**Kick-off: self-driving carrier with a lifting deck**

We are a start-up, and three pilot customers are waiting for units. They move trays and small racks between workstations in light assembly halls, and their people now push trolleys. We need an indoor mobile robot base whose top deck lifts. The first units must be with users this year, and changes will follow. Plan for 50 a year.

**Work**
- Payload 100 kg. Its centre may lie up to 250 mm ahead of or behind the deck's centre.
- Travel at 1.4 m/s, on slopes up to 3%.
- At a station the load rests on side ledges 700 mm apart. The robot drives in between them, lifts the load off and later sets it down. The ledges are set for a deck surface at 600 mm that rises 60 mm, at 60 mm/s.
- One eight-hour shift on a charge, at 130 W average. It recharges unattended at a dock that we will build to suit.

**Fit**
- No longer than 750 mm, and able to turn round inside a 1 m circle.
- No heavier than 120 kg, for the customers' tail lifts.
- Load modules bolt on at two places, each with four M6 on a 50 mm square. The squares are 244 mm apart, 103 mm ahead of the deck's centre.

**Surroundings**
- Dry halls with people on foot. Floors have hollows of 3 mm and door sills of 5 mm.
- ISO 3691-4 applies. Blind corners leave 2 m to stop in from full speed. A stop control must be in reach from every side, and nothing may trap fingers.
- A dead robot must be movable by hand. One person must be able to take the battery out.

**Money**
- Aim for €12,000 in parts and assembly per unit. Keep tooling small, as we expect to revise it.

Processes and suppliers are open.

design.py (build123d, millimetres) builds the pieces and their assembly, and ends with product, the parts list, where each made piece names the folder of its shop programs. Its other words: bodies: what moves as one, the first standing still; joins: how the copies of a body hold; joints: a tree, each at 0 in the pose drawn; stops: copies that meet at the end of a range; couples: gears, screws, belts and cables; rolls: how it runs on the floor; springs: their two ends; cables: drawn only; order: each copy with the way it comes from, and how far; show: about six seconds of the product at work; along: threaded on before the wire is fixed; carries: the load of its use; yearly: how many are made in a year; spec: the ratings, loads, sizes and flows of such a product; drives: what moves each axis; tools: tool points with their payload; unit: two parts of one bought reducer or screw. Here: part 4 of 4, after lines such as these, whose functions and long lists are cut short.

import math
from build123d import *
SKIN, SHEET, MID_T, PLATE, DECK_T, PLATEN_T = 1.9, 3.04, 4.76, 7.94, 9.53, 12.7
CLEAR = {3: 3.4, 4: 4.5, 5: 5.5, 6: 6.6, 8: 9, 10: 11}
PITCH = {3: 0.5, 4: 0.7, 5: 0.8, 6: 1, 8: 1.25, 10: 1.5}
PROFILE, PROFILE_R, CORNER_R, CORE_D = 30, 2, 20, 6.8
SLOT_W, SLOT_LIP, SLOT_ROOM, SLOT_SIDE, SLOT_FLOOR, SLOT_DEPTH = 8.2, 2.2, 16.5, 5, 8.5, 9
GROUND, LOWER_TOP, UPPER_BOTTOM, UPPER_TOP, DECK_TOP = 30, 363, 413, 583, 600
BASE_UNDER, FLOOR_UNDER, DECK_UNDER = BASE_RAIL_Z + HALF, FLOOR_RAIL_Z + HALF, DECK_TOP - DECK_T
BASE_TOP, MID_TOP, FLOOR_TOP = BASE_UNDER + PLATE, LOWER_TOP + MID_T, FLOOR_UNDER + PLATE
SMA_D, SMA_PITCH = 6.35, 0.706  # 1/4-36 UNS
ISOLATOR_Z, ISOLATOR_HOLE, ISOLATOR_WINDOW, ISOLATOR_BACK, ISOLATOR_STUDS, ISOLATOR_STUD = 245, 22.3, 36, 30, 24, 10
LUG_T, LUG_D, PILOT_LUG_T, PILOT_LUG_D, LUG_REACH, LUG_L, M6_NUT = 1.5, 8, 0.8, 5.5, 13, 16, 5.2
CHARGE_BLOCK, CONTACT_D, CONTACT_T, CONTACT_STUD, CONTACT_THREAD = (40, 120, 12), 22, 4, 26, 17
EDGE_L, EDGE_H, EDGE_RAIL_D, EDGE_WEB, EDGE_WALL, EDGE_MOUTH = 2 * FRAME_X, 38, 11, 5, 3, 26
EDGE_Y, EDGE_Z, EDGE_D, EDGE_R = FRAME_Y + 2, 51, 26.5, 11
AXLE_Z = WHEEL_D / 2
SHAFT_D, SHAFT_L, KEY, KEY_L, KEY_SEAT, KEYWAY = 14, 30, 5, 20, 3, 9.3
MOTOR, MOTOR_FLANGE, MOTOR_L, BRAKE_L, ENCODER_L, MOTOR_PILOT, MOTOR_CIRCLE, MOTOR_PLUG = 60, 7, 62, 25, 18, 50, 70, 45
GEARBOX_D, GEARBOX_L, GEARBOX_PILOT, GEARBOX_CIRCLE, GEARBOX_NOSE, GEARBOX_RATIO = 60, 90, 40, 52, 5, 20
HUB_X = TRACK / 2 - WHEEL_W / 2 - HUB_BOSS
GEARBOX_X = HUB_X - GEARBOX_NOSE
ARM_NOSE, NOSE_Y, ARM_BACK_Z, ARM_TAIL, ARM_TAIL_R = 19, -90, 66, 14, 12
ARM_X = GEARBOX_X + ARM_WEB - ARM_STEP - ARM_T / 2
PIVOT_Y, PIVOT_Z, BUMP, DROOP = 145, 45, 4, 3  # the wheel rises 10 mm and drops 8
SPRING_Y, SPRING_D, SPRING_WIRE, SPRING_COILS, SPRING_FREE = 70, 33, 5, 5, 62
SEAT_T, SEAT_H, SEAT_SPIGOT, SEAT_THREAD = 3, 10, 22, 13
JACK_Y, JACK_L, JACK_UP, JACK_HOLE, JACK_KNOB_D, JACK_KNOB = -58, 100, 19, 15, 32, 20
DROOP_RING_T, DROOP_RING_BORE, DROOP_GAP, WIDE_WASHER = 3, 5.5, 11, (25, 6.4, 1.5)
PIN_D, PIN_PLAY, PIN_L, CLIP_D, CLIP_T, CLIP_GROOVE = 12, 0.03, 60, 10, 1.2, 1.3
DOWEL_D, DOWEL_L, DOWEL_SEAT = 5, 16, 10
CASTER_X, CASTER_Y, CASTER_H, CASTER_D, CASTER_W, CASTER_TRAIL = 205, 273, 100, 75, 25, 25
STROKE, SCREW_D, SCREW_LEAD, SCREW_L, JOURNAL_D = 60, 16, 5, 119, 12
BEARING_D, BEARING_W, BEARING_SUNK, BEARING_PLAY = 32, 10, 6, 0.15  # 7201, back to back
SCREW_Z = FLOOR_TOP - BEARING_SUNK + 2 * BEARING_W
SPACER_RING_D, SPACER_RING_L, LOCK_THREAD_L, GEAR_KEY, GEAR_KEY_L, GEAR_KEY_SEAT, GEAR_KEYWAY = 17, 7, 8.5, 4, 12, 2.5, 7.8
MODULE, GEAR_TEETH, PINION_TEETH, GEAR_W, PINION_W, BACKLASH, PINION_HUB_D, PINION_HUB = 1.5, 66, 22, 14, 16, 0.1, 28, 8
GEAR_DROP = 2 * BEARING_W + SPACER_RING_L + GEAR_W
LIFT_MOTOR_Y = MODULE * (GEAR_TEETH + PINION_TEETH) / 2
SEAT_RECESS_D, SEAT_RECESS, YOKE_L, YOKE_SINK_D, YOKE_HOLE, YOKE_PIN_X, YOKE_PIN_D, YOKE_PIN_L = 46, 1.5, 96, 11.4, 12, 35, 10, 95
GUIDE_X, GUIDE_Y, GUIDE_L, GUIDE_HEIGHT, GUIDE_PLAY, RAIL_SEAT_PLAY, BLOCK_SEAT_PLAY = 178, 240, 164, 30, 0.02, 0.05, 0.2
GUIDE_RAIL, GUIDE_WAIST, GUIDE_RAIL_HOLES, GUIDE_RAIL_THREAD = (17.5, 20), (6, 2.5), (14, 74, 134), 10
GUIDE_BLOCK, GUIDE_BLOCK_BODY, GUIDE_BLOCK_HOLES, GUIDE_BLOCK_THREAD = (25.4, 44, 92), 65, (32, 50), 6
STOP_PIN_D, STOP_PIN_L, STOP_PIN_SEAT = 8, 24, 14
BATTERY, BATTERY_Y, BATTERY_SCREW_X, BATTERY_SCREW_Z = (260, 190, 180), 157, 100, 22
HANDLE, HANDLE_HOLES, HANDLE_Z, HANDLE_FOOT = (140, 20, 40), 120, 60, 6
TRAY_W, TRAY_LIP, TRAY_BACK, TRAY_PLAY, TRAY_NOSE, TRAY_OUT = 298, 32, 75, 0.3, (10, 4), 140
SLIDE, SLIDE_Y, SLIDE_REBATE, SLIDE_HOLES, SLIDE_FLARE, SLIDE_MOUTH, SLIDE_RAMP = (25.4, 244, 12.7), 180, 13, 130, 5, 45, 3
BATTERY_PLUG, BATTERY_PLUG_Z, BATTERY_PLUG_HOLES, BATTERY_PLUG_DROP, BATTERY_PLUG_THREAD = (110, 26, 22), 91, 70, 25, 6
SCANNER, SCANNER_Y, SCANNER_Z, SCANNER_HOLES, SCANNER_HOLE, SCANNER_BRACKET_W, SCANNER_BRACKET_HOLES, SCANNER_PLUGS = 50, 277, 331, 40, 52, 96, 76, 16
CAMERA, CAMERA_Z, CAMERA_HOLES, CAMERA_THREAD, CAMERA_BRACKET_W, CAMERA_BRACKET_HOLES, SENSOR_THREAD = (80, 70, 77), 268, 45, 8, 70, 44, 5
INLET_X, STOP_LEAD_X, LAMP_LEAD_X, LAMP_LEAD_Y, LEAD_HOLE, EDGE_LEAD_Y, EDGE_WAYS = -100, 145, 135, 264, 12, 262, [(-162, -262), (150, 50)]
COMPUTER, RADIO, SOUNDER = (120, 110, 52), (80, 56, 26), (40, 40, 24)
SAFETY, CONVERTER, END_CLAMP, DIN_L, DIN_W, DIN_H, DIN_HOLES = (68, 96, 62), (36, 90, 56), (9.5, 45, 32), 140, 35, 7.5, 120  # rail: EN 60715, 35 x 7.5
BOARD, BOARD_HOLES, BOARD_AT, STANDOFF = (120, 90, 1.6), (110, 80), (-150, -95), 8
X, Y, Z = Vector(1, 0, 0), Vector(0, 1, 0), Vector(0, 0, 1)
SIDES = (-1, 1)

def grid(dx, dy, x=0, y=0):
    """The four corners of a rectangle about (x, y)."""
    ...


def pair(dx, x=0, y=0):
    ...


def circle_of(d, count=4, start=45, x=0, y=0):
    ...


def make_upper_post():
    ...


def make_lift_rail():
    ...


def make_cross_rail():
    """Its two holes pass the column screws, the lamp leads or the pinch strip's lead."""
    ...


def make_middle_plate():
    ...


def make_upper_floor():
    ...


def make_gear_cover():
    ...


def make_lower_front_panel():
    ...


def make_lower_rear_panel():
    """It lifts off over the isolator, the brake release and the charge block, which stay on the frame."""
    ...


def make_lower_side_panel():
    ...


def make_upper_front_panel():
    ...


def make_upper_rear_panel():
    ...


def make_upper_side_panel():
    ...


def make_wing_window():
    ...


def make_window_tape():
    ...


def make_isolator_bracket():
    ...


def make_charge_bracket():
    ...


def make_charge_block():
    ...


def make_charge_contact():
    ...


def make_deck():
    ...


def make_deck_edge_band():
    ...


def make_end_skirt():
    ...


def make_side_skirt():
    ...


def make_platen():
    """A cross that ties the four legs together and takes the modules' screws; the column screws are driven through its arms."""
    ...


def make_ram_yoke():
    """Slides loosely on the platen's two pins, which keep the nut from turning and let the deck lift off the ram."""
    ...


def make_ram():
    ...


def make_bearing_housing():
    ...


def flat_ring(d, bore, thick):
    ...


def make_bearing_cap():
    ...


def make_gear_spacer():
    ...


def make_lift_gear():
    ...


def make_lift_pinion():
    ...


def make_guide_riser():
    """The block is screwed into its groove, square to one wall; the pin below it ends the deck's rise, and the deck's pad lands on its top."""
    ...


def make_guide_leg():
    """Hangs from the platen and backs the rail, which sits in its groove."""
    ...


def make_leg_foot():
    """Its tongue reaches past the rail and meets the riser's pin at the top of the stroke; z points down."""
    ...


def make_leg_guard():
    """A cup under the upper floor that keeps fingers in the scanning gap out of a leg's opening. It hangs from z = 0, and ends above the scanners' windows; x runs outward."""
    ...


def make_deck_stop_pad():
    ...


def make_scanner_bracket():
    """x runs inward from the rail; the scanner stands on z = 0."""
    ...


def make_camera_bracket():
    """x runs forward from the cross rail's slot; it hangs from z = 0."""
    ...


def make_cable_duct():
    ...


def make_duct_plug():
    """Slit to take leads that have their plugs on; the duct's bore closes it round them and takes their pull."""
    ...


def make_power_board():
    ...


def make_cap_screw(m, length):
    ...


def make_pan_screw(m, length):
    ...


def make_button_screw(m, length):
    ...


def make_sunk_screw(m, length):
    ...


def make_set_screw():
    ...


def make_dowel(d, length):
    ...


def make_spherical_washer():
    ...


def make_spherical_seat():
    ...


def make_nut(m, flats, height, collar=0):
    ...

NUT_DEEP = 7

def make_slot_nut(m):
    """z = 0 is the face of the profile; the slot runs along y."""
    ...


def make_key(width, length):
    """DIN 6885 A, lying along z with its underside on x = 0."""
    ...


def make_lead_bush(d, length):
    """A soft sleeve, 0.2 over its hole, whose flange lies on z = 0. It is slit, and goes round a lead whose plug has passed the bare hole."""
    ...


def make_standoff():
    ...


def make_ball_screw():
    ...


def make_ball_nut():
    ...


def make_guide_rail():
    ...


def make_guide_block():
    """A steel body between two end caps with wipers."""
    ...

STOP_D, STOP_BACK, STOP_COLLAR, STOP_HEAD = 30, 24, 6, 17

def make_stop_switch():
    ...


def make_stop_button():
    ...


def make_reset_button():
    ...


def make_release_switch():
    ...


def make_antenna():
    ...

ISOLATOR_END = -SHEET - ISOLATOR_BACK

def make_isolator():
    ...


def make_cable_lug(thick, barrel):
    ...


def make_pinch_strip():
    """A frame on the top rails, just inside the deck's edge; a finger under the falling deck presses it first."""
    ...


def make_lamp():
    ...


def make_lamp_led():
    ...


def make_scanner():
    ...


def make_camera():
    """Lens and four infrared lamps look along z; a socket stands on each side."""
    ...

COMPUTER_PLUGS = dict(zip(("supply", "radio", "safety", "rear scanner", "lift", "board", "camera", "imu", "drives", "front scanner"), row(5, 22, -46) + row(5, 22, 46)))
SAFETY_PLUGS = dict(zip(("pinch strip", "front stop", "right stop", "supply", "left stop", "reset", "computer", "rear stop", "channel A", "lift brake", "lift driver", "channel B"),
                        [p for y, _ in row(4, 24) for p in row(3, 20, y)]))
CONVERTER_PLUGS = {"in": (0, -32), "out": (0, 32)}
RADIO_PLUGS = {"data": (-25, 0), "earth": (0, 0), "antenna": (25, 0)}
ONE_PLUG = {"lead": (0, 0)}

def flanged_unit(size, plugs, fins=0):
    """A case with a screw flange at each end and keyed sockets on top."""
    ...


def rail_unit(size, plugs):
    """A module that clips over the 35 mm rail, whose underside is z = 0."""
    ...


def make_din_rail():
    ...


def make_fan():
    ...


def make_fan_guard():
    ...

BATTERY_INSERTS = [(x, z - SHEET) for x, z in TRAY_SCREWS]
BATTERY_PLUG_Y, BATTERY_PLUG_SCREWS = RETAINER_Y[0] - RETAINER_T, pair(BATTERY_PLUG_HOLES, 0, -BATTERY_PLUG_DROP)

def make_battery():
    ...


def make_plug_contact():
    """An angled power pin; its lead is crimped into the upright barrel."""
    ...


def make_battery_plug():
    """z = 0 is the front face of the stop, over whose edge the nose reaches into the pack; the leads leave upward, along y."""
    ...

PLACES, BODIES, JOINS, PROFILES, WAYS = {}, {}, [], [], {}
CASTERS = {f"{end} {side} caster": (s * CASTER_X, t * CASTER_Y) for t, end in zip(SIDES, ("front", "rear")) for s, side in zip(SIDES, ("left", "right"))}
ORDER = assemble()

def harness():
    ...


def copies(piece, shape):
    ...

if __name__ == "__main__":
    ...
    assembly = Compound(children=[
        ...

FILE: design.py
        *copies("Battery", make_battery()),  # Battery
        *copies("Battery plug", make_battery_plug()),  # Battery plug
        *copies("Plug contact", make_plug_contact()),  # Plug contact
        *copies("Scanner bracket", make_scanner_bracket()),  # Scanner bracket
        *copies("Laser scanner", make_scanner()),  # Laser scanner
        *copies("Camera bracket", make_camera_bracket()),  # Camera bracket
        *copies("Depth camera", make_camera()),  # Depth camera
        *copies("Middle plate", make_middle_plate()),  # Middle plate
        *copies("Cross rail", make_cross_rail()),  # Cross rail
        *copies("Upper post", make_upper_post()),  # Upper post
        *copies("Lift rail", make_lift_rail()),  # Lift rail
        *copies("Indicator lamp", make_lamp()),  # Indicator lamp
        *copies("Indicator LED", make_lamp_led()),  # Indicator LED
        *copies("Bearing housing", make_bearing_housing()),  # Bearing housing
        *copies("Bearing outer ring", flat_ring(BEARING_D, 18.5, BEARING_W)),  # Bearing outer ring
        *copies("Bearing inner ring", flat_ring(18.4, JOURNAL_D, BEARING_W)),  # Bearing inner ring
        *copies("Bearing cap", make_bearing_cap()),  # Bearing cap
        *copies("Ball screw", make_ball_screw()),  # Ball screw
        *copies("Ball nut", make_ball_nut()),  # Ball nut
        *copies("Ram", make_ram()),  # Ram
        *copies("Ram yoke", make_ram_yoke()),  # Ram yoke
        *copies("Spherical washer", make_spherical_washer()),  # Spherical washer
        *copies("Spherical seat", make_spherical_seat()),  # Spherical seat

        *copies("Yoke pin", make_dowel(YOKE_PIN_D, YOKE_PIN_L)),  # Yoke pin
        *copies("Key 4x4x12", make_key(GEAR_KEY, GEAR_KEY_L)),  # Key 4x4x12
        *copies("Gear spacer", make_gear_spacer()),  # Gear spacer
        *copies("Lift gear", make_lift_gear()),  # Lift gear
        *copies("Lift pinion", make_lift_pinion()),  # Lift pinion
        *copies("Gear cover", make_gear_cover()),  # Gear cover
        *copies("Guide riser", make_guide_riser()),  # Guide riser
        *copies("Guide block", make_guide_block()),  # Guide block
        *copies("Stop pin", make_dowel(STOP_PIN_D, STOP_PIN_L)),  # Stop pin
        *copies("Platen", make_platen()),  # Platen
        *copies("Upper floor", make_upper_floor()),  # Upper floor
        *copies("Computer", flanged_unit(COMPUTER, COMPUTER_PLUGS, 11)),  # Computer
        *copies("Radio", flanged_unit(RADIO, RADIO_PLUGS)),  # Radio
        *copies("Sounder", flanged_unit(SOUNDER, ONE_PLUG)),  # Sounder
        *copies("DIN rail", make_din_rail()),  # DIN rail
        *copies("Safety controller", rail_unit(SAFETY, SAFETY_PLUGS)),  # Safety controller
        *copies("DC converter", rail_unit(CONVERTER, CONVERTER_PLUGS)),  # DC converter
        *copies("Board standoff", make_standoff()),  # Board standoff
        *copies("Power board", make_power_board()),  # Power board
        *copies("Fan", make_fan()),  # Fan
        *copies("Fan guard", make_fan_guard()),  # Fan guard
        *copies("Rail lead bush", make_lead_bush(CLEAR[8], PROFILE - SLOT_DEPTH)),  # Rail lead bush
        *copies("Plate grommet", make_lead_bush(LEAD_HOLE, PLATE)),  # Plate grommet
        *copies("Cable duct", make_cable_duct()),  # Cable duct
        *copies("Duct plug", make_duct_plug()),  # Duct plug
        *copies("Rail end stop", rail_unit(END_CLAMP, {})),  # Rail end stop
        *copies("Pinch strip", make_pinch_strip()),  # Pinch strip
        *copies("Deck", make_deck()),  # Deck
        *copies("Deck edge band", make_deck_edge_band()),  # Deck edge band
        *copies("Deck stop pad", make_deck_stop_pad()),  # Deck stop pad
        *copies("End skirt", make_end_skirt()),  # End skirt
        *copies("Side skirt", make_side_skirt()),  # Side skirt
        *copies("Guide rail", make_guide_rail()),  # Guide rail
        *copies("Guide leg", make_guide_leg()),  # Guide leg
        *copies("Leg foot", make_leg_foot()),  # Leg foot
        *copies("Leg guard", make_leg_guard()),  # Leg guard
        *copies("Lower front panel", make_lower_front_panel()),  # Lower front panel
        *copies("Wing window", make_wing_window()),  # Wing window
        *copies("Window tape", make_window_tape()),  # Window tape
        *copies("Lower rear panel", make_lower_rear_panel()),  # Lower rear panel
        *copies("Isolator bracket", make_isolator_bracket()),  # Isolator bracket
        *copies("Charge bracket", make_charge_bracket()),  # Charge bracket
        *copies("Cable lug", make_cable_lug(LUG_T, LUG_D)),  # Cable lug
        *copies("Pilot lug", make_cable_lug(PILOT_LUG_T, PILOT_LUG_D)),  # Pilot lug
        *copies("Charge block", make_charge_block()),  # Charge block
        *copies("Charge contact", make_charge_contact()),  # Charge contact
        *copies("Battery isolator", make_isolator()),  # Battery isolator
        *copies("Brake release switch", make_release_switch()),  # Brake release switch
        *copies("Lower side panel", make_lower_side_panel()),  # Lower side panel
        *copies("Upper front panel", make_upper_front_panel()),  # Upper front panel
        *copies("Stop switch", make_stop_switch()),  # Stop switch
        *copies("Stop button", make_stop_button()),  # Stop button
        *copies("Antenna", make_antenna()),  # Antenna
        *copies("Upper rear panel", make_upper_rear_panel()),  # Upper rear panel
        *copies("Reset button", make_reset_button()),  # Reset button
        *copies("Upper side panel", make_upper_side_panel()),  # Upper side panel
        *copies("Wide washer", flat_ring(*WIDE_WASHER)),  # Wide washer
        *copies("Antenna nut", make_nut(SMA_D, 8, 2)),  # Antenna nut
        *copies("Bearing nut", make_nut(10, 16, 8)),  # Bearing nut
        *copies("Button screw M5x16 with locking patch", make_button_screw(5, 16)),  # Button screw M5x16 with locking patch
        *copies("Cap screw M4x10 with locking patch", make_cap_screw(4, 10)),  # Cap screw M4x10 with locking patch
        *copies("Cap screw M4x25 with locking patch", make_cap_screw(4, 25)),  # Cap screw M4x25 with locking patch
        *copies("Cap screw M5x10 with locking patch", make_cap_screw(5, 10)),  # Cap screw M5x10 with locking patch
        *copies("Cap screw M5x14 with locking patch", make_cap_screw(5, 14)),  # Cap screw M5x14 with locking patch
        *copies("Cap screw M5x16 with locking patch", make_cap_screw(5, 16)),  # Cap screw M5x16 with locking patch
        *copies("Cap screw M5x20 with locking patch", make_cap_screw(5, 20)),  # Cap screw M5x20 with locking patch
        *copies("Cap screw M5x25 with locking patch", make_cap_screw(5, 25)),  # Cap screw M5x25 with locking patch
        *copies("Cap screw M5x8 with locking patch", make_cap_screw(5, 8)),  # Cap screw M5x8 with locking patch
        *copies("Cap screw M6x10 with locking patch", make_cap_screw(6, 10)),  # Cap screw M6x10 with locking patch
        *copies("Cap screw M6x12 with locking patch", make_cap_screw(6, 12)),  # Cap screw M6x12 with locking patch
        *copies("Cap screw M6x16 with locking patch", make_cap_screw(6, 16)),  # Cap screw M6x16 with locking patch
        *copies("Cap screw M6x20 with locking patch", make_cap_screw(6, 20)),  # Cap screw M6x20 with locking patch
        *copies("Cap screw M6x35 with locking patch", make_cap_screw(6, 35)),  # Cap screw M6x35 with locking patch
        *copies("Cap screw M6x65 with locking patch", make_cap_screw(6, 65)),  # Cap screw M6x65 with locking patch
        *copies("Button screw M5x10 with locking patch", make_button_screw(5, 10)),  # Button screw M5x10 with locking patch
        *copies("Cap screw M8x25 with locking patch", make_cap_screw(8, 25)),  # Cap screw M8x25 with locking patch
        *copies("Cap screw M8x100 with locking patch", make_cap_screw(8, 100)),  # Cap screw M8x100 with locking patch
        *copies("Lock nut M6", make_nut(6, 10, M6_NUT, 1.8)),  # Lock nut M6
        *copies("Nut M4", make_nut(4, 7, 3.2)),  # Nut M4
        *copies("Nut M5", make_nut(5, 8, 4.7)),  # Nut M5
        *copies("Nut M6", make_nut(6, 10, M6_NUT)),  # Nut M6
        *copies("Pan screw M3x6 with locking patch", make_pan_screw(3, 6)),  # Pan screw M3x6 with locking patch
        *copies("Pan screw M4x8 with locking patch", make_pan_screw(4, 8)),  # Pan screw M4x8 with locking patch
        *copies("Pan screw M5x10 with locking patch", make_pan_screw(5, 10)),  # Pan screw M5x10 with locking patch
        *copies("Panel nut M16", make_nut(16, 19, 4)),  # Panel nut M16
        *copies("Panel nut M22", make_nut(22, 27, 5)),  # Panel nut M22
        *copies("Set screw M4x6 with locking patch", make_set_screw()),  # Set screw M4x6 with locking patch
        *copies("Slot nut M5", make_slot_nut(5)),  # Slot nut M5
        *copies("Slot nut M6", make_slot_nut(6)),  # Slot nut M6
        *copies("Slot nut M8", make_slot_nut(8)),  # Slot nut M8
        *copies("Sunk screw M4x16 with locking patch", make_sunk_screw(4, 16)),  # Sunk screw M4x16 with locking patch
        *copies("Sunk screw M5x16 with locking patch", make_sunk_screw(5, 16)),  # Sunk screw M5x16 with locking patch
        *copies("Sunk screw M8x30 with locking patch", make_sunk_screw(8, 30)),  # Sunk screw M8x30 with locking patch
    ])


def made(material, finish, *names):
    return {name: {"folder": name.lower().replace(" ", "_"), "material": material, "finish": finish} for name in names}


def thread(d, start, end, male=False, pitch=None):
    return {"male": male, "d": d, "pitch": pitch or PITCH[d], "from": list(start), "to": list(end)}


def bought(name, finish, material, grams, *threads):
    return {"bought": name, "finish": finish, "material": material, "grams": grams, **({"threads": list(threads)} if threads else {})}


MOTOR_NAME = "brushless servo motor 60 mm, 24 V 200 W 0.64 N m 3000 rpm, with spring-applied 0.64 N m brake and multi-turn absolute encoder"
GEARBOX_NAME = "planetary gearbox 60 mm, 20:1, two stages, sealed output bearings for 1000 N radial load"
CASTER_NAME = "swivel plate castor, 75 mm polyurethane wheel, 100 kg"
SCREW_NAME = "ball screw SFU1605 with flange nut, ends machined"
STOP_NAME = "emergency stop button 16 mm, 30 mm head, two NC contacts 24 V 1 A"
BEARING_NAME = "angular contact ball bearing 7201 B, 12 x 32 x 10, sealed, for matched pairs"
SWIVEL_NAME = "spherical washer with seat DIN 6319 C and D, M24"
GUIDE_NAME = f"profile rail guide size 20, rail HGR20T x {GUIDE_L} with sealed long block HGH20HA, light preload, 35.9 kN and 350 N m static"
PLUG_NAME = "blind-mate drawer connector, four 75 A and six signal contacts, with guide pins and an insert that floats 2 mm"
LAMP_NAME = "indicator bar with five LEDs, 24 V 1 W"
STANDARDS = {"Cap": "ISO4762", "Pan": "ISO7045", "Button": "ISO7380", "Sunk": "ISO10642", "Set": "ISO4026"}

PIECES = {
    **made("aluminium 6063-T6", "anodised aluminium", "Lower post", "Upper post", "End rail", "Side rail", "Cross rail", "Lift rail", "Column", "End skirt", "Side skirt", "Edge rail", "Battery retainer", "Battery stop"),
    **made("aluminium 5052-H32", "anodised aluminium", "Lower front panel", "Lower rear panel", "Lower side panel", "Upper front panel", "Upper rear panel", "Upper side panel"),
    **made("aluminium 5052-H32", "aluminium", "Gear cover", "Scanner bracket", "Camera bracket", "Bumper beam", "Isolator bracket", "Charge bracket"),
    **made("aluminium 5052-H32", "polished aluminium", "Middle plate"),
    **made("aluminium 6061-T6", "anodised aluminium", "Deck"),
    **made("aluminium 6061-T6", "aluminium", "Base plate", "Upper floor", "Platen", "Ram", "Bearing housing", "Guide riser", "Guide leg", "Leg foot", "Left swing arm", "Right swing arm",
           "Pivot clevis", "Caster spacer", "Bumper stay", "Wheel hub"),
    **made("mild steel S235", "zinc steel", "Bearing cap", "Shaft washer", "Ram yoke", "Battery tray"),
    **made("steel C45", "blackened steel", "Lift gear", "Lift pinion", "Gear spacer"),
    **made("spring steel", "blackened steel", "Suspension spring"),
    **made("free-cutting steel 11SMnPb30", "zinc steel", "Spring seat"),
    **made("stainless steel 303", "stainless steel", "Pivot pin"),
    **made("brass C360", "silver", "Charge contact"),
    **made("acetal (POM)", "black plastic", "Charge block", "Battery slide"),
    **made("acrylic", "black plastic", "Wing window"),
    **made("PA12", "#26262a plastic", "Cable duct", "Leg guard"),
    **made("rubber EPDM", "black rubber", "Edge rubber", "Edge cap", "Deck stop pad", "Droop ring", "Duct plug"),
    **made("TPU", "#b5451f rubber", "Tyre"),
    **made("FR4", "green", "Power board"),
    **{name: {"bought": f"{STANDARDS[name.split()[0]]} {name.split()[2]}", "finish": "zinc steel"} for name in PLACES if " screw M" in name},
    **{f"Nut M{m}": {"bought": f"ISO4032 M{m}"} for m in (4, 5, 6)}, "Lock nut M6": {"bought": "ISO7040 M6"}, "Circlip": {"bought": f"DIN6799 {CLIP_D}"},
    "Clevis dowel": {"bought": f"ISO2338 {DOWEL_D}x{DOWEL_L}"}, "Yoke pin": {"bought": f"ISO2338 {YOKE_PIN_D}x{YOKE_PIN_L}"}, "Stop pin": {"bought": f"ISO2338 {STOP_PIN_D}x{STOP_PIN_L}"},
    "Spherical washer": bought(SWIVEL_NAME, "blackened steel", "steel", 42), "Spherical seat": bought(SWIVEL_NAME, "blackened steel", "steel", 58),
    "Jack screw": bought(f"star knob screw M6 x {JACK_L}", "black plastic", "steel", 32, thread(6, (0, 0, 0), (0, 0, -JACK_L), True)),
    "Battery latch": bought("spring latch M8 with pull knob and bevelled 4 mm pin", "zinc steel", "steel", 15, thread(8, (0, 0, 0), (0, 0, SHEET + 2 * TRAY_PLAY - SLIDE[2]), True)),
    "Battery handle": bought(f"bridge handle, {HANDLE_HOLES} between its M6 holes", "black plastic", "PA6-GF30", 45),
    "Cable ring": bought("cable ring 24 x 44 on a post", "black plastic", "PA6", 18),
    "Bearing outer ring": bought(BEARING_NAME, "steel", "bearing steel 100Cr6", 25), "Bearing inner ring": bought(BEARING_NAME, "steel", "bearing steel 100Cr6", 12),
    "Bearing nut": bought("ball screw lock nut M10 x 1 with locking screw", "blackened steel", "steel", 9, thread(10, (0, 0, 0), (0, 0, 8), pitch=1)),
    "Antenna nut": bought("SMA bulkhead nut 1/4-36 with tooth washer", "brass", "brass", 0.5, thread(SMA_D, (0, 0, 0), (0, 0, 2), pitch=SMA_PITCH)),
    "Cable lug": bought("angled cable lug M6 for 10 to 16 mm2, sleeved", "tin", "copper", 7),
    "Pilot lug": bought("angled cable lug M6 for 1 to 2.5 mm2, sleeved", "tin", "copper", 2),
    "Rail end stop": bought("snap-on end stop for 35 mm rail", "grey plastic", "PA6", 8),
    "Pinch strip": bought("pressure switch strip 7.5 x 6 made up as a frame, 24 V, with 8k2 end resistor", "black rubber", "rubber", 70),
    **{f"Slot nut M{m}": bought(f"T-slot nut M{m} with spring ball, slot 8", "zinc steel", "steel", 6, thread(m, (0, 0, -0.4), (0, 0, -NUT_DEEP))) for m in (5, 6, 8)},
    **{f"Panel nut M{m}": bought(f"panel nut M{m} x 1", "black plastic", "PA6", 2, thread(m, (0, 0, 0), (0, 0, h), pitch=1)) for m, h in ((16, 4), (22, 5))},
    "Angle bracket": bought("die-cast angle bracket 28 x 28 x 20 for 30 mm profile", "aluminium", "aluminium A380", 16),
    "Wide washer": bought("mudguard washer 6.4 x 25 x 1.5", "zinc steel", "steel", 5.4),
    "Key 5x5x20": bought("parallel key DIN 6885 A 5 x 5 x 20", "steel", "steel C45", 4),
    "Key 4x4x12": bought("parallel key DIN 6885 A 4 x 4 x 12", "steel", "steel C45", 1.4),
    "Pivot bush": bought("flanged plain bush 12 x 14 x 12, PTFE-lined bronze", "bronze", "phosphor bronze", 6),
    "Bump buffer": bought("rubber buffer 15 x 9.5 with M6 stud", "black rubber", "rubber", 6, thread(6, (0, 0, 0), (0, 0, -7), True)),
    "Board standoff": bought("hexagon spacer M3 x 8, male and female", "brass", "brass", 2, thread(3, (0, 0, 0), (0, 0, -6), True), thread(3, (0, 0, STANDOFF), (0, 0, 2))),
    "Window tape": bought("double-sided acrylic foam tape 8 x 0.8", "black rubber", "foam", 5),
    "Rail lead bush": bought("split cable grommet sleeve for a 9 mm hole", "black rubber", "rubber CR", 1),
    "Plate grommet": bought("split cable grommet sleeve for a 12 mm hole", "black rubber", "rubber CR", 1),
    "Fan guard": bought("finger guard 60 mm", "zinc steel", "steel", 12),
    "Deck edge band": bought("self-adhesive rubber edge band 16 x 2", "#232428 rubber", "rubber", 90),
    "Servo stator": bought(MOTOR_NAME, "black paint", "steel", 650), "Servo rotor": bought(MOTOR_NAME, "steel", "steel", 350),
    "Servo brake": bought(MOTOR_NAME, "dark grey paint", "steel", 320), "Servo encoder": bought(MOTOR_NAME, "black plastic", "PA6", 80),
    "Gearbox housing": bought(GEARBOX_NAME, "aluminium", "steel", 800, *[thread(5, (x, y, 0), (x, y, -12)) for x, y in circle_of(GEARBOX_CIRCLE)],
                              *[thread(5, (x, y, -GEARBOX_L), (x, y, 12 - GEARBOX_L)) for x, y in circle_of(MOTOR_CIRCLE)]),
    "Gearbox output": bought(GEARBOX_NAME, "steel", "steel", 300, thread(5, (0, 0, GEARBOX_NOSE + SHAFT_L), (0, 0, GEARBOX_NOSE + SHAFT_L - 14))),
    "Gearbox input": bought(GEARBOX_NAME, "steel", "steel", 110),
    "Caster plate": bought(CASTER_NAME, "zinc steel", "steel", 170), "Caster fork": bought(CASTER_NAME, "zinc steel", "steel", 220), "Caster wheel": bought(CASTER_NAME, "#b5451f rubber", "polyurethane", 140),
    "Ball screw": bought(SCREW_NAME, "steel", "steel", 210, thread(10, (0, 0, 0.5 - GEAR_DROP), (0, 0, 0.5 - GEAR_DROP - LOCK_THREAD_L), True, 1)), "Ball nut": bought(SCREW_NAME, "steel", "steel", 210),
    "Guide rail": bought(GUIDE_NAME, "steel", "hardened shaft steel", 360, *[thread(6, (GUIDE_HEIGHT, 0, z), (GUIDE_HEIGHT - GUIDE_RAIL_THREAD, 0, z)) for z in GUIDE_RAIL_HOLES]),
    "Guide block": bought(GUIDE_NAME, "steel", "steel", 390, *[thread(5, (0, y, z), (GUIDE_BLOCK_THREAD, y, z)) for y, z in grid(*GUIDE_BLOCK_HOLES)]),
    "Battery": bought("LiFePO4 battery pack 25.6 V 50 Ah with BMS protection, thermistor, CAN gauge, carrying grips, blind-mate socket and fused charge port switched by a pilot", "#24486e plastic", "ABS", 12000,
                      *[thread(6, (x, BATTERY[1] / 2, z), (x, BATTERY[1] / 2 - 10, z)) for x, z in BATTERY_INSERTS]),
    "Battery plug": bought(PLUG_NAME, "black plastic", "PBT-GF30 V0", 120, *[thread(4, (x, y, 0), (x, y, -BATTERY_PLUG_THREAD)) for x, y in BATTERY_PLUG_SCREWS]),
    "Plug contact": bought(PLUG_NAME, "silver", "copper", 16),
    "Brake release switch": bought("selector switch 16 mm, three changeover contacts 24 V 2 A", "black plastic", "PA6", 15, thread(16, (0, 0, 0), (0, 0, 6 - STOP_BACK), True, 1)),
    "Battery isolator": bought("battery isolator switch 48 V 100 A", "red plastic", "PA6", 110, thread(22, (0, 0, -SHEET), (0, 0, 8), True, 1),
                               *[thread(6, (x, 0, ISOLATOR_END), (x, 0, ISOLATOR_END - ISOLATOR_STUD), True) for x, _ in pair(ISOLATOR_STUDS)]),
    "Fuse block": bought("fuse block 32 V with 60 A main fuse, six branch fuses and negative bus", "black plastic", "PA6", 340),
    "Contactor": bought("DC contactor 100 A with mirror contact, suppressed coil 24 V 6 W", "dark grey plastic", "PA6", 330),
    "Servo driver": bought("servo driver 24 V, 15 A lasting, 35 A peak, CANopen, with logic supply, two-channel safe torque off, safely limited speed and safe direction", "dark grey paint", "aluminium", 380),
    "Precharge resistor": bought("aluminium-clad resistor 10 ohm 50 W", "aluminium", "aluminium", 45),
    "Shunt regulator": bought("shunt regulator with braking resistor, clamps at 31 V, 50 W lasting, 800 W for a second", "dark grey paint", "aluminium", 250),
    "Junction box": bought("passive junction box with eighteen keyed sockets, 24 V 4 A", "yellow plastic", "PA6", 200),
    "Inertial unit": bought("inertial sensor unit, six axes, USB", "orange paint", "aluminium", 40),
    "Computer": bought("fanless navigation computer 12 V 25 W", "dark grey paint", "aluminium", 1000),
    "Radio": bought("Wi-Fi radio 5 V 2 W with external antenna socket", "light grey paint", "aluminium", 150),
    "Sounder": bought("sounder 24 V 2 W", "black plastic", "ABS", 40),
    "Safety controller": bought("two-channel safety controller 24 V 5 W, with pulse-tested 2 A outputs, delays and contactor feedback", "yellow plastic", "PC", 380),
    "DC converter": bought("DC converter 24 V to 12 V 60 W", "grey plastic", "PC", 220),
    "DIN rail": bought("DIN rail EN 60715 35 x 7.5", "zinc steel", "steel", 46),
    "Fan": bought("fan 60 x 15, 24 V 1.5 W", "black plastic", "PBT", 35),
    "Laser scanner": bought("laser scanner 270 degrees, 24 V 4 W, with Ethernet and two field outputs", "black plastic", "PC", 160, *[thread(3, (0, s * SCANNER_HOLES / 2, 0), (0, s * SCANNER_HOLES / 2, SENSOR_THREAD)) for s in SIDES]),
    "Depth camera": bought("safety time-of-flight depth camera, 68 x 58 degrees, 2 m protective field, 24 V 13 W, with Ethernet and two safe field outputs", "aluminium", "aluminium", 520,
                           *[thread(5, (x, 0, 0), (x, 0, CAMERA_THREAD)) for x, _ in pair(CAMERA_HOLES)]),
    "Switch strip": bought("pressure switch strip 14 x 4, 24 V, with 8k2 end resistor", "grey rubber", "rubber", 35),
    "Indicator lamp": bought(LAMP_NAME, "black plastic", "FR4", 6), "Indicator LED": bought(LAMP_NAME, "#e4e0d4 plastic", "PC", 0.1),
    "Stop switch": bought(STOP_NAME, "#d8d4bc plastic", "PA6", 10, thread(16, (0, 0, 0), (0, 0, 6 - STOP_BACK), True, 1)), "Stop button": bought(STOP_NAME, "#a8222a plastic", "PA6", 8),
    "Reset button": bought("push button switch 16 mm, 24 V 1 A", "blue plastic", "PA6", 10, thread(16, (0, 0, 0), (0, 0, 6 - STOP_BACK), True, 1)),
    "Antenna": bought("elbow antenna 2.4 and 5 GHz on a bulkhead socket", "black plastic", "ABS", 15, thread(SMA_D, (0, 0, 0), (0, 0, -14), True, SMA_PITCH))}
PIECES["Charge contact"]["threads"] = [thread(6, (0, 0, CONTACT_THREAD - CONTACT_STUD), (0, 0, -CONTACT_STUD), True)]


def hinge(name, on, moves, point, axis, **more):
    return {"name": name, "type": "hinge", "on": on, "moves": moves, "at": list(point), "axis": list(axis), **more}


DRIVE_SIDES = list(zip(SIDES, ("left", "right"), (1, 2)))
WHEEL_SPEED = 894  # degrees a second, 1.4 m/s

product = {
    "name": "Lifting top deck mobile robot base",
    "yearly": 50,
    "pieces": PIECES,
    "bodies": BODIES,
    "joins": JOINS,
    "joints": [
        # The spring presses each arm down until its wheel stands on the floor.
        *[joint for s, side, _ in DRIVE_SIDES for joint in (
            hinge(f"{side} suspension", "frame", f"{side} arm", (s * ARM_X, PIVOT_Y, PIVOT_Z), X, range=[-BUMP, DROOP], holds_by="load"),
            hinge(f"{side} wheel", f"{side} arm", f"{side} wheel", (s * HUB_X, 0, AXLE_Z), X),
            hinge(f"{side} rotor", f"{side} arm", f"{side} rotor", (s * (GEARBOX_X - GEARBOX_L), 0, AXLE_Z), X))],
        *[joint for name, (x, y) in CASTERS.items() for joint in (
            hinge(f"{name} swivel", "frame", f"{name} fork", (x, y, CASTER_H - 12), Z),
            hinge(f"{name} roll", f"{name} fork", f"{name} wheel", (x, y + CASTER_TRAIL, CASTER_D / 2), X))],
        {"name": "lift", "type": "slide", "on": "frame", "moves": "deck", "at": [0, 0, DECK_UNDER], "axis": [0, 0, 1], "range": [0, STROKE]},
        hinge("lift screw", "frame", "ball screw", (0, 0, SCREW_Z - BEARING_W), Z),
        hinge("lift rotor", "frame", "lift rotor", (0, LIFT_MOTOR_Y, FLOOR_TOP), Z)],
    "stops": [{"joint": "lift", "at": 0, "between": ["Deck stop pad-1", "Guide riser-1"]}, {"joint": "lift", "at": STROKE, "between": ["Leg foot-1", "Stop pin-1"]},
              *[{"joint": f"{side} suspension", "at": end, "between": [f"{side.capitalize()} swing arm-1", f"{piece}-{n}"]}
                for _, side, n in DRIVE_SIDES for end, piece in ((-BUMP, "Bump buffer"), (DROOP, "Droop ring"))]],
    "springs": [{"copy": f"Suspension spring-{n}", "from": [f"{side} arm", [s * ARM_X, SPRING_Y, ARM_BACK_Z + SEAT_T]], "to": ["frame", [s * ARM_X, SPRING_Y, BASE_UNDER - SEAT_T]]}
                for s, side, n in DRIVE_SIDES],
    "couples": [*[{"follows": f"{side} rotor", "drive": f"{side} wheel", "ratio": GEARBOX_RATIO, "between": [f"Gearbox input-{n}", f"Gearbox output-{n}"], "unit": True} for _, side, n in DRIVE_SIDES],
                {"follows": "lift screw", "drive": "lift", "ratio": -360 / SCREW_LEAD, "between": ["Ball screw-1", "Ball nut-1"], "unit": True},
                {"follows": "lift rotor", "drive": "lift screw", "ratio": -GEAR_TEETH / PINION_TEETH, "between": ["Lift pinion-1", "Lift gear-1"]}],
    "drives": [*[{"joint": f"{side} wheel", "by": [f"Servo stator-{n}", f"Servo rotor-{n}"], "rated": 11.5, "peak": 20, "speed": WHEEL_SPEED, "brake": True} for _, side, n in DRIVE_SIDES],
               {"joint": "lift", "by": ["Servo stator-3", "Servo rotor-3"], "rated": 2000, "peak": 3000, "speed": 60, "brake": True}],
    "tools": [{"on": "Deck-1", "at": [0, 0, DECK_TOP], "payload_kg": 100}],
    "carries": [{"on": ["Deck-1"], "newtons": 1000}],
    "rolls": {"along": [0, -1, 0], "wheels": [*[[f"{side} wheel", f"Tyre-{n}"] for _, side, n in DRIVE_SIDES], *[[f"{name} roll", f"Caster wheel-{n}"] for n, name in enumerate(CASTERS, 1)]]},
    # Supply rails and what they feed:
    # Battery, 25.6 V, through the blind-mate plug: pack plus to the isolator to the 60 A main fuse, pack minus to the fuse block's negative bus (10 mm2).
    #   The pack's own protection guards the leads ahead of that fuse.
    # Drive rail, 25.6 V, 50 A: through two contactors in series to the wheel drivers (20 A fuse, 2 x 2.5 mm2 each), the lift driver (15 A, 2 x 1.5 mm2)
    #   and the shunt regulator (20 A), which takes the braking energy when the contactors are open or the pack is full.
    #   The first contactor closes 0.3 s ahead of the second, and fills the drivers' capacitors through the precharge resistor across it (2.6 A).
    #   Each driver feeds its motor by the orange lead and reads the encoder by the green one; CAN runs from the computer through the drivers to the pack's gauge.
    # Logic rail, 25.6 V, 5 A: fuse block to the power board, which fuses the safety controller and the converter and switches two fans, two lamps and the sounder.
    #   Its inlet (Mini-Fit Jr.), the converter's outlet (VH) and the safety controller's (Micro-Fit 3.0) are three series of plug, so none of these leads fits another's socket.
    # Auxiliary rail, 25.6 V, 3 A, ahead of the contactors: fuse block to the junction box, for the scanners, the camera, the wheel drivers' logic and the brake release.
    # 12 V, 5 A: converter to the computer, whose USB ports feed the inertial unit and the radio; the camera and each scanner have their own Ethernet lead to it.
    # Safety, 25.6 V, 3 A (yellow): four stop buttons, the reset button and the pinch strip plug into the safety controller. Both edges, the field outputs of camera and scanners,
    #   the pack's docked contact and the release switch reach it through the junction box and two trunks, one for each channel, which unplug there.
    #   Each channel holds one contactor's coil and one safe-torque-off input of every driver; the mirror contacts, in series, must be closed for a reset.
    #   The controller itself feeds the three brakes (7 W each), and only while their driver reports torque. The drivers' logic stays on in a stop; the lift driver's is on this rail.
    #   A stop ramps the wheels down at 1.6 m/s2, which the sprung tyres hold with the rated load anywhere from the module mounts to the rear edge.
    #   A load further forward leans on the front castors, and the drivers ease the ramp, by the inertial unit, to what the tyres grip: over 1.0 m/s2 with 100 kg at 250 mm, and over 0.7 down a 3% slope.
    #   So the guards are set for 0.6 m/s2: torque, contactors and brakes drop at standstill or after 2.4 s, and the camera's field reaches 2 m from its lens at full speed.
    #   That field goes down to the floor, under the scan plane. Where it doesn't look, in reverse and when docking, safely limited speed holds the robot to 0.07 m/s,
    #   from which it stops down a slope in about 4 mm, inside the safety edge's 8 mm of overtravel.
    #   The deck is lowered at 20 mm/s at most. The pinch strip stops it through the safety controller alone: both channels drop the lift's brake at once
    #   and its driver's torque 50 ms later, and the deck overruns 1.5 mm. It then moves only upward (safe direction), and only while the reset button is held, until the strip is free.
    #   The ram only pushes, so the drive can't pull the deck onto a hand, and without power the deck can be lifted off it.
    #   The release switch opens both channels and puts the wheel brakes on the auxiliary rail; with a flat pack the jack screws lift the drive wheels.
    # Charge, 28 V, 35 A: the outer rear contacts to the pack's own fused port (10 mm2), which is dead until the dock's signal comes through the pilot contact between them.
    #   The pack's docked contact then keeps the drives off until the computer has ended the charge.
    "cables": harness(),
    "order": ORDER,  # each lead is plugged in before the deck or panel that covers it goes on, and has no step here
    "show": [{"move": {"roll": 300}, "seconds": 1.3}, {"move": {"lift": STROKE}, "seconds": 1.2}, {"move": {"roll": 0, "lift": 0}, "seconds": 3.5, "steady": True}],
    "spec": {"size": [630, 740, 600], "grams": 104000,
             "volts": 25.6, "watts": 130, "run_hours": 8,
             "loads": [{"on": "Edge rail-1", "newtons": 1000, "way": [0, 1, 0], "at": [0, -EDGE_Y - EDGE_RAIL_D, EDGE_Z + EDGE_H / 2 - 1]},  # a knock on the front edge
                       {"on": "Deck-1", "newtons": 1000, "way": [0, 0, -1], "at": [0, -250, DECK_TOP]}]}}  # the rated load near the deck's edge
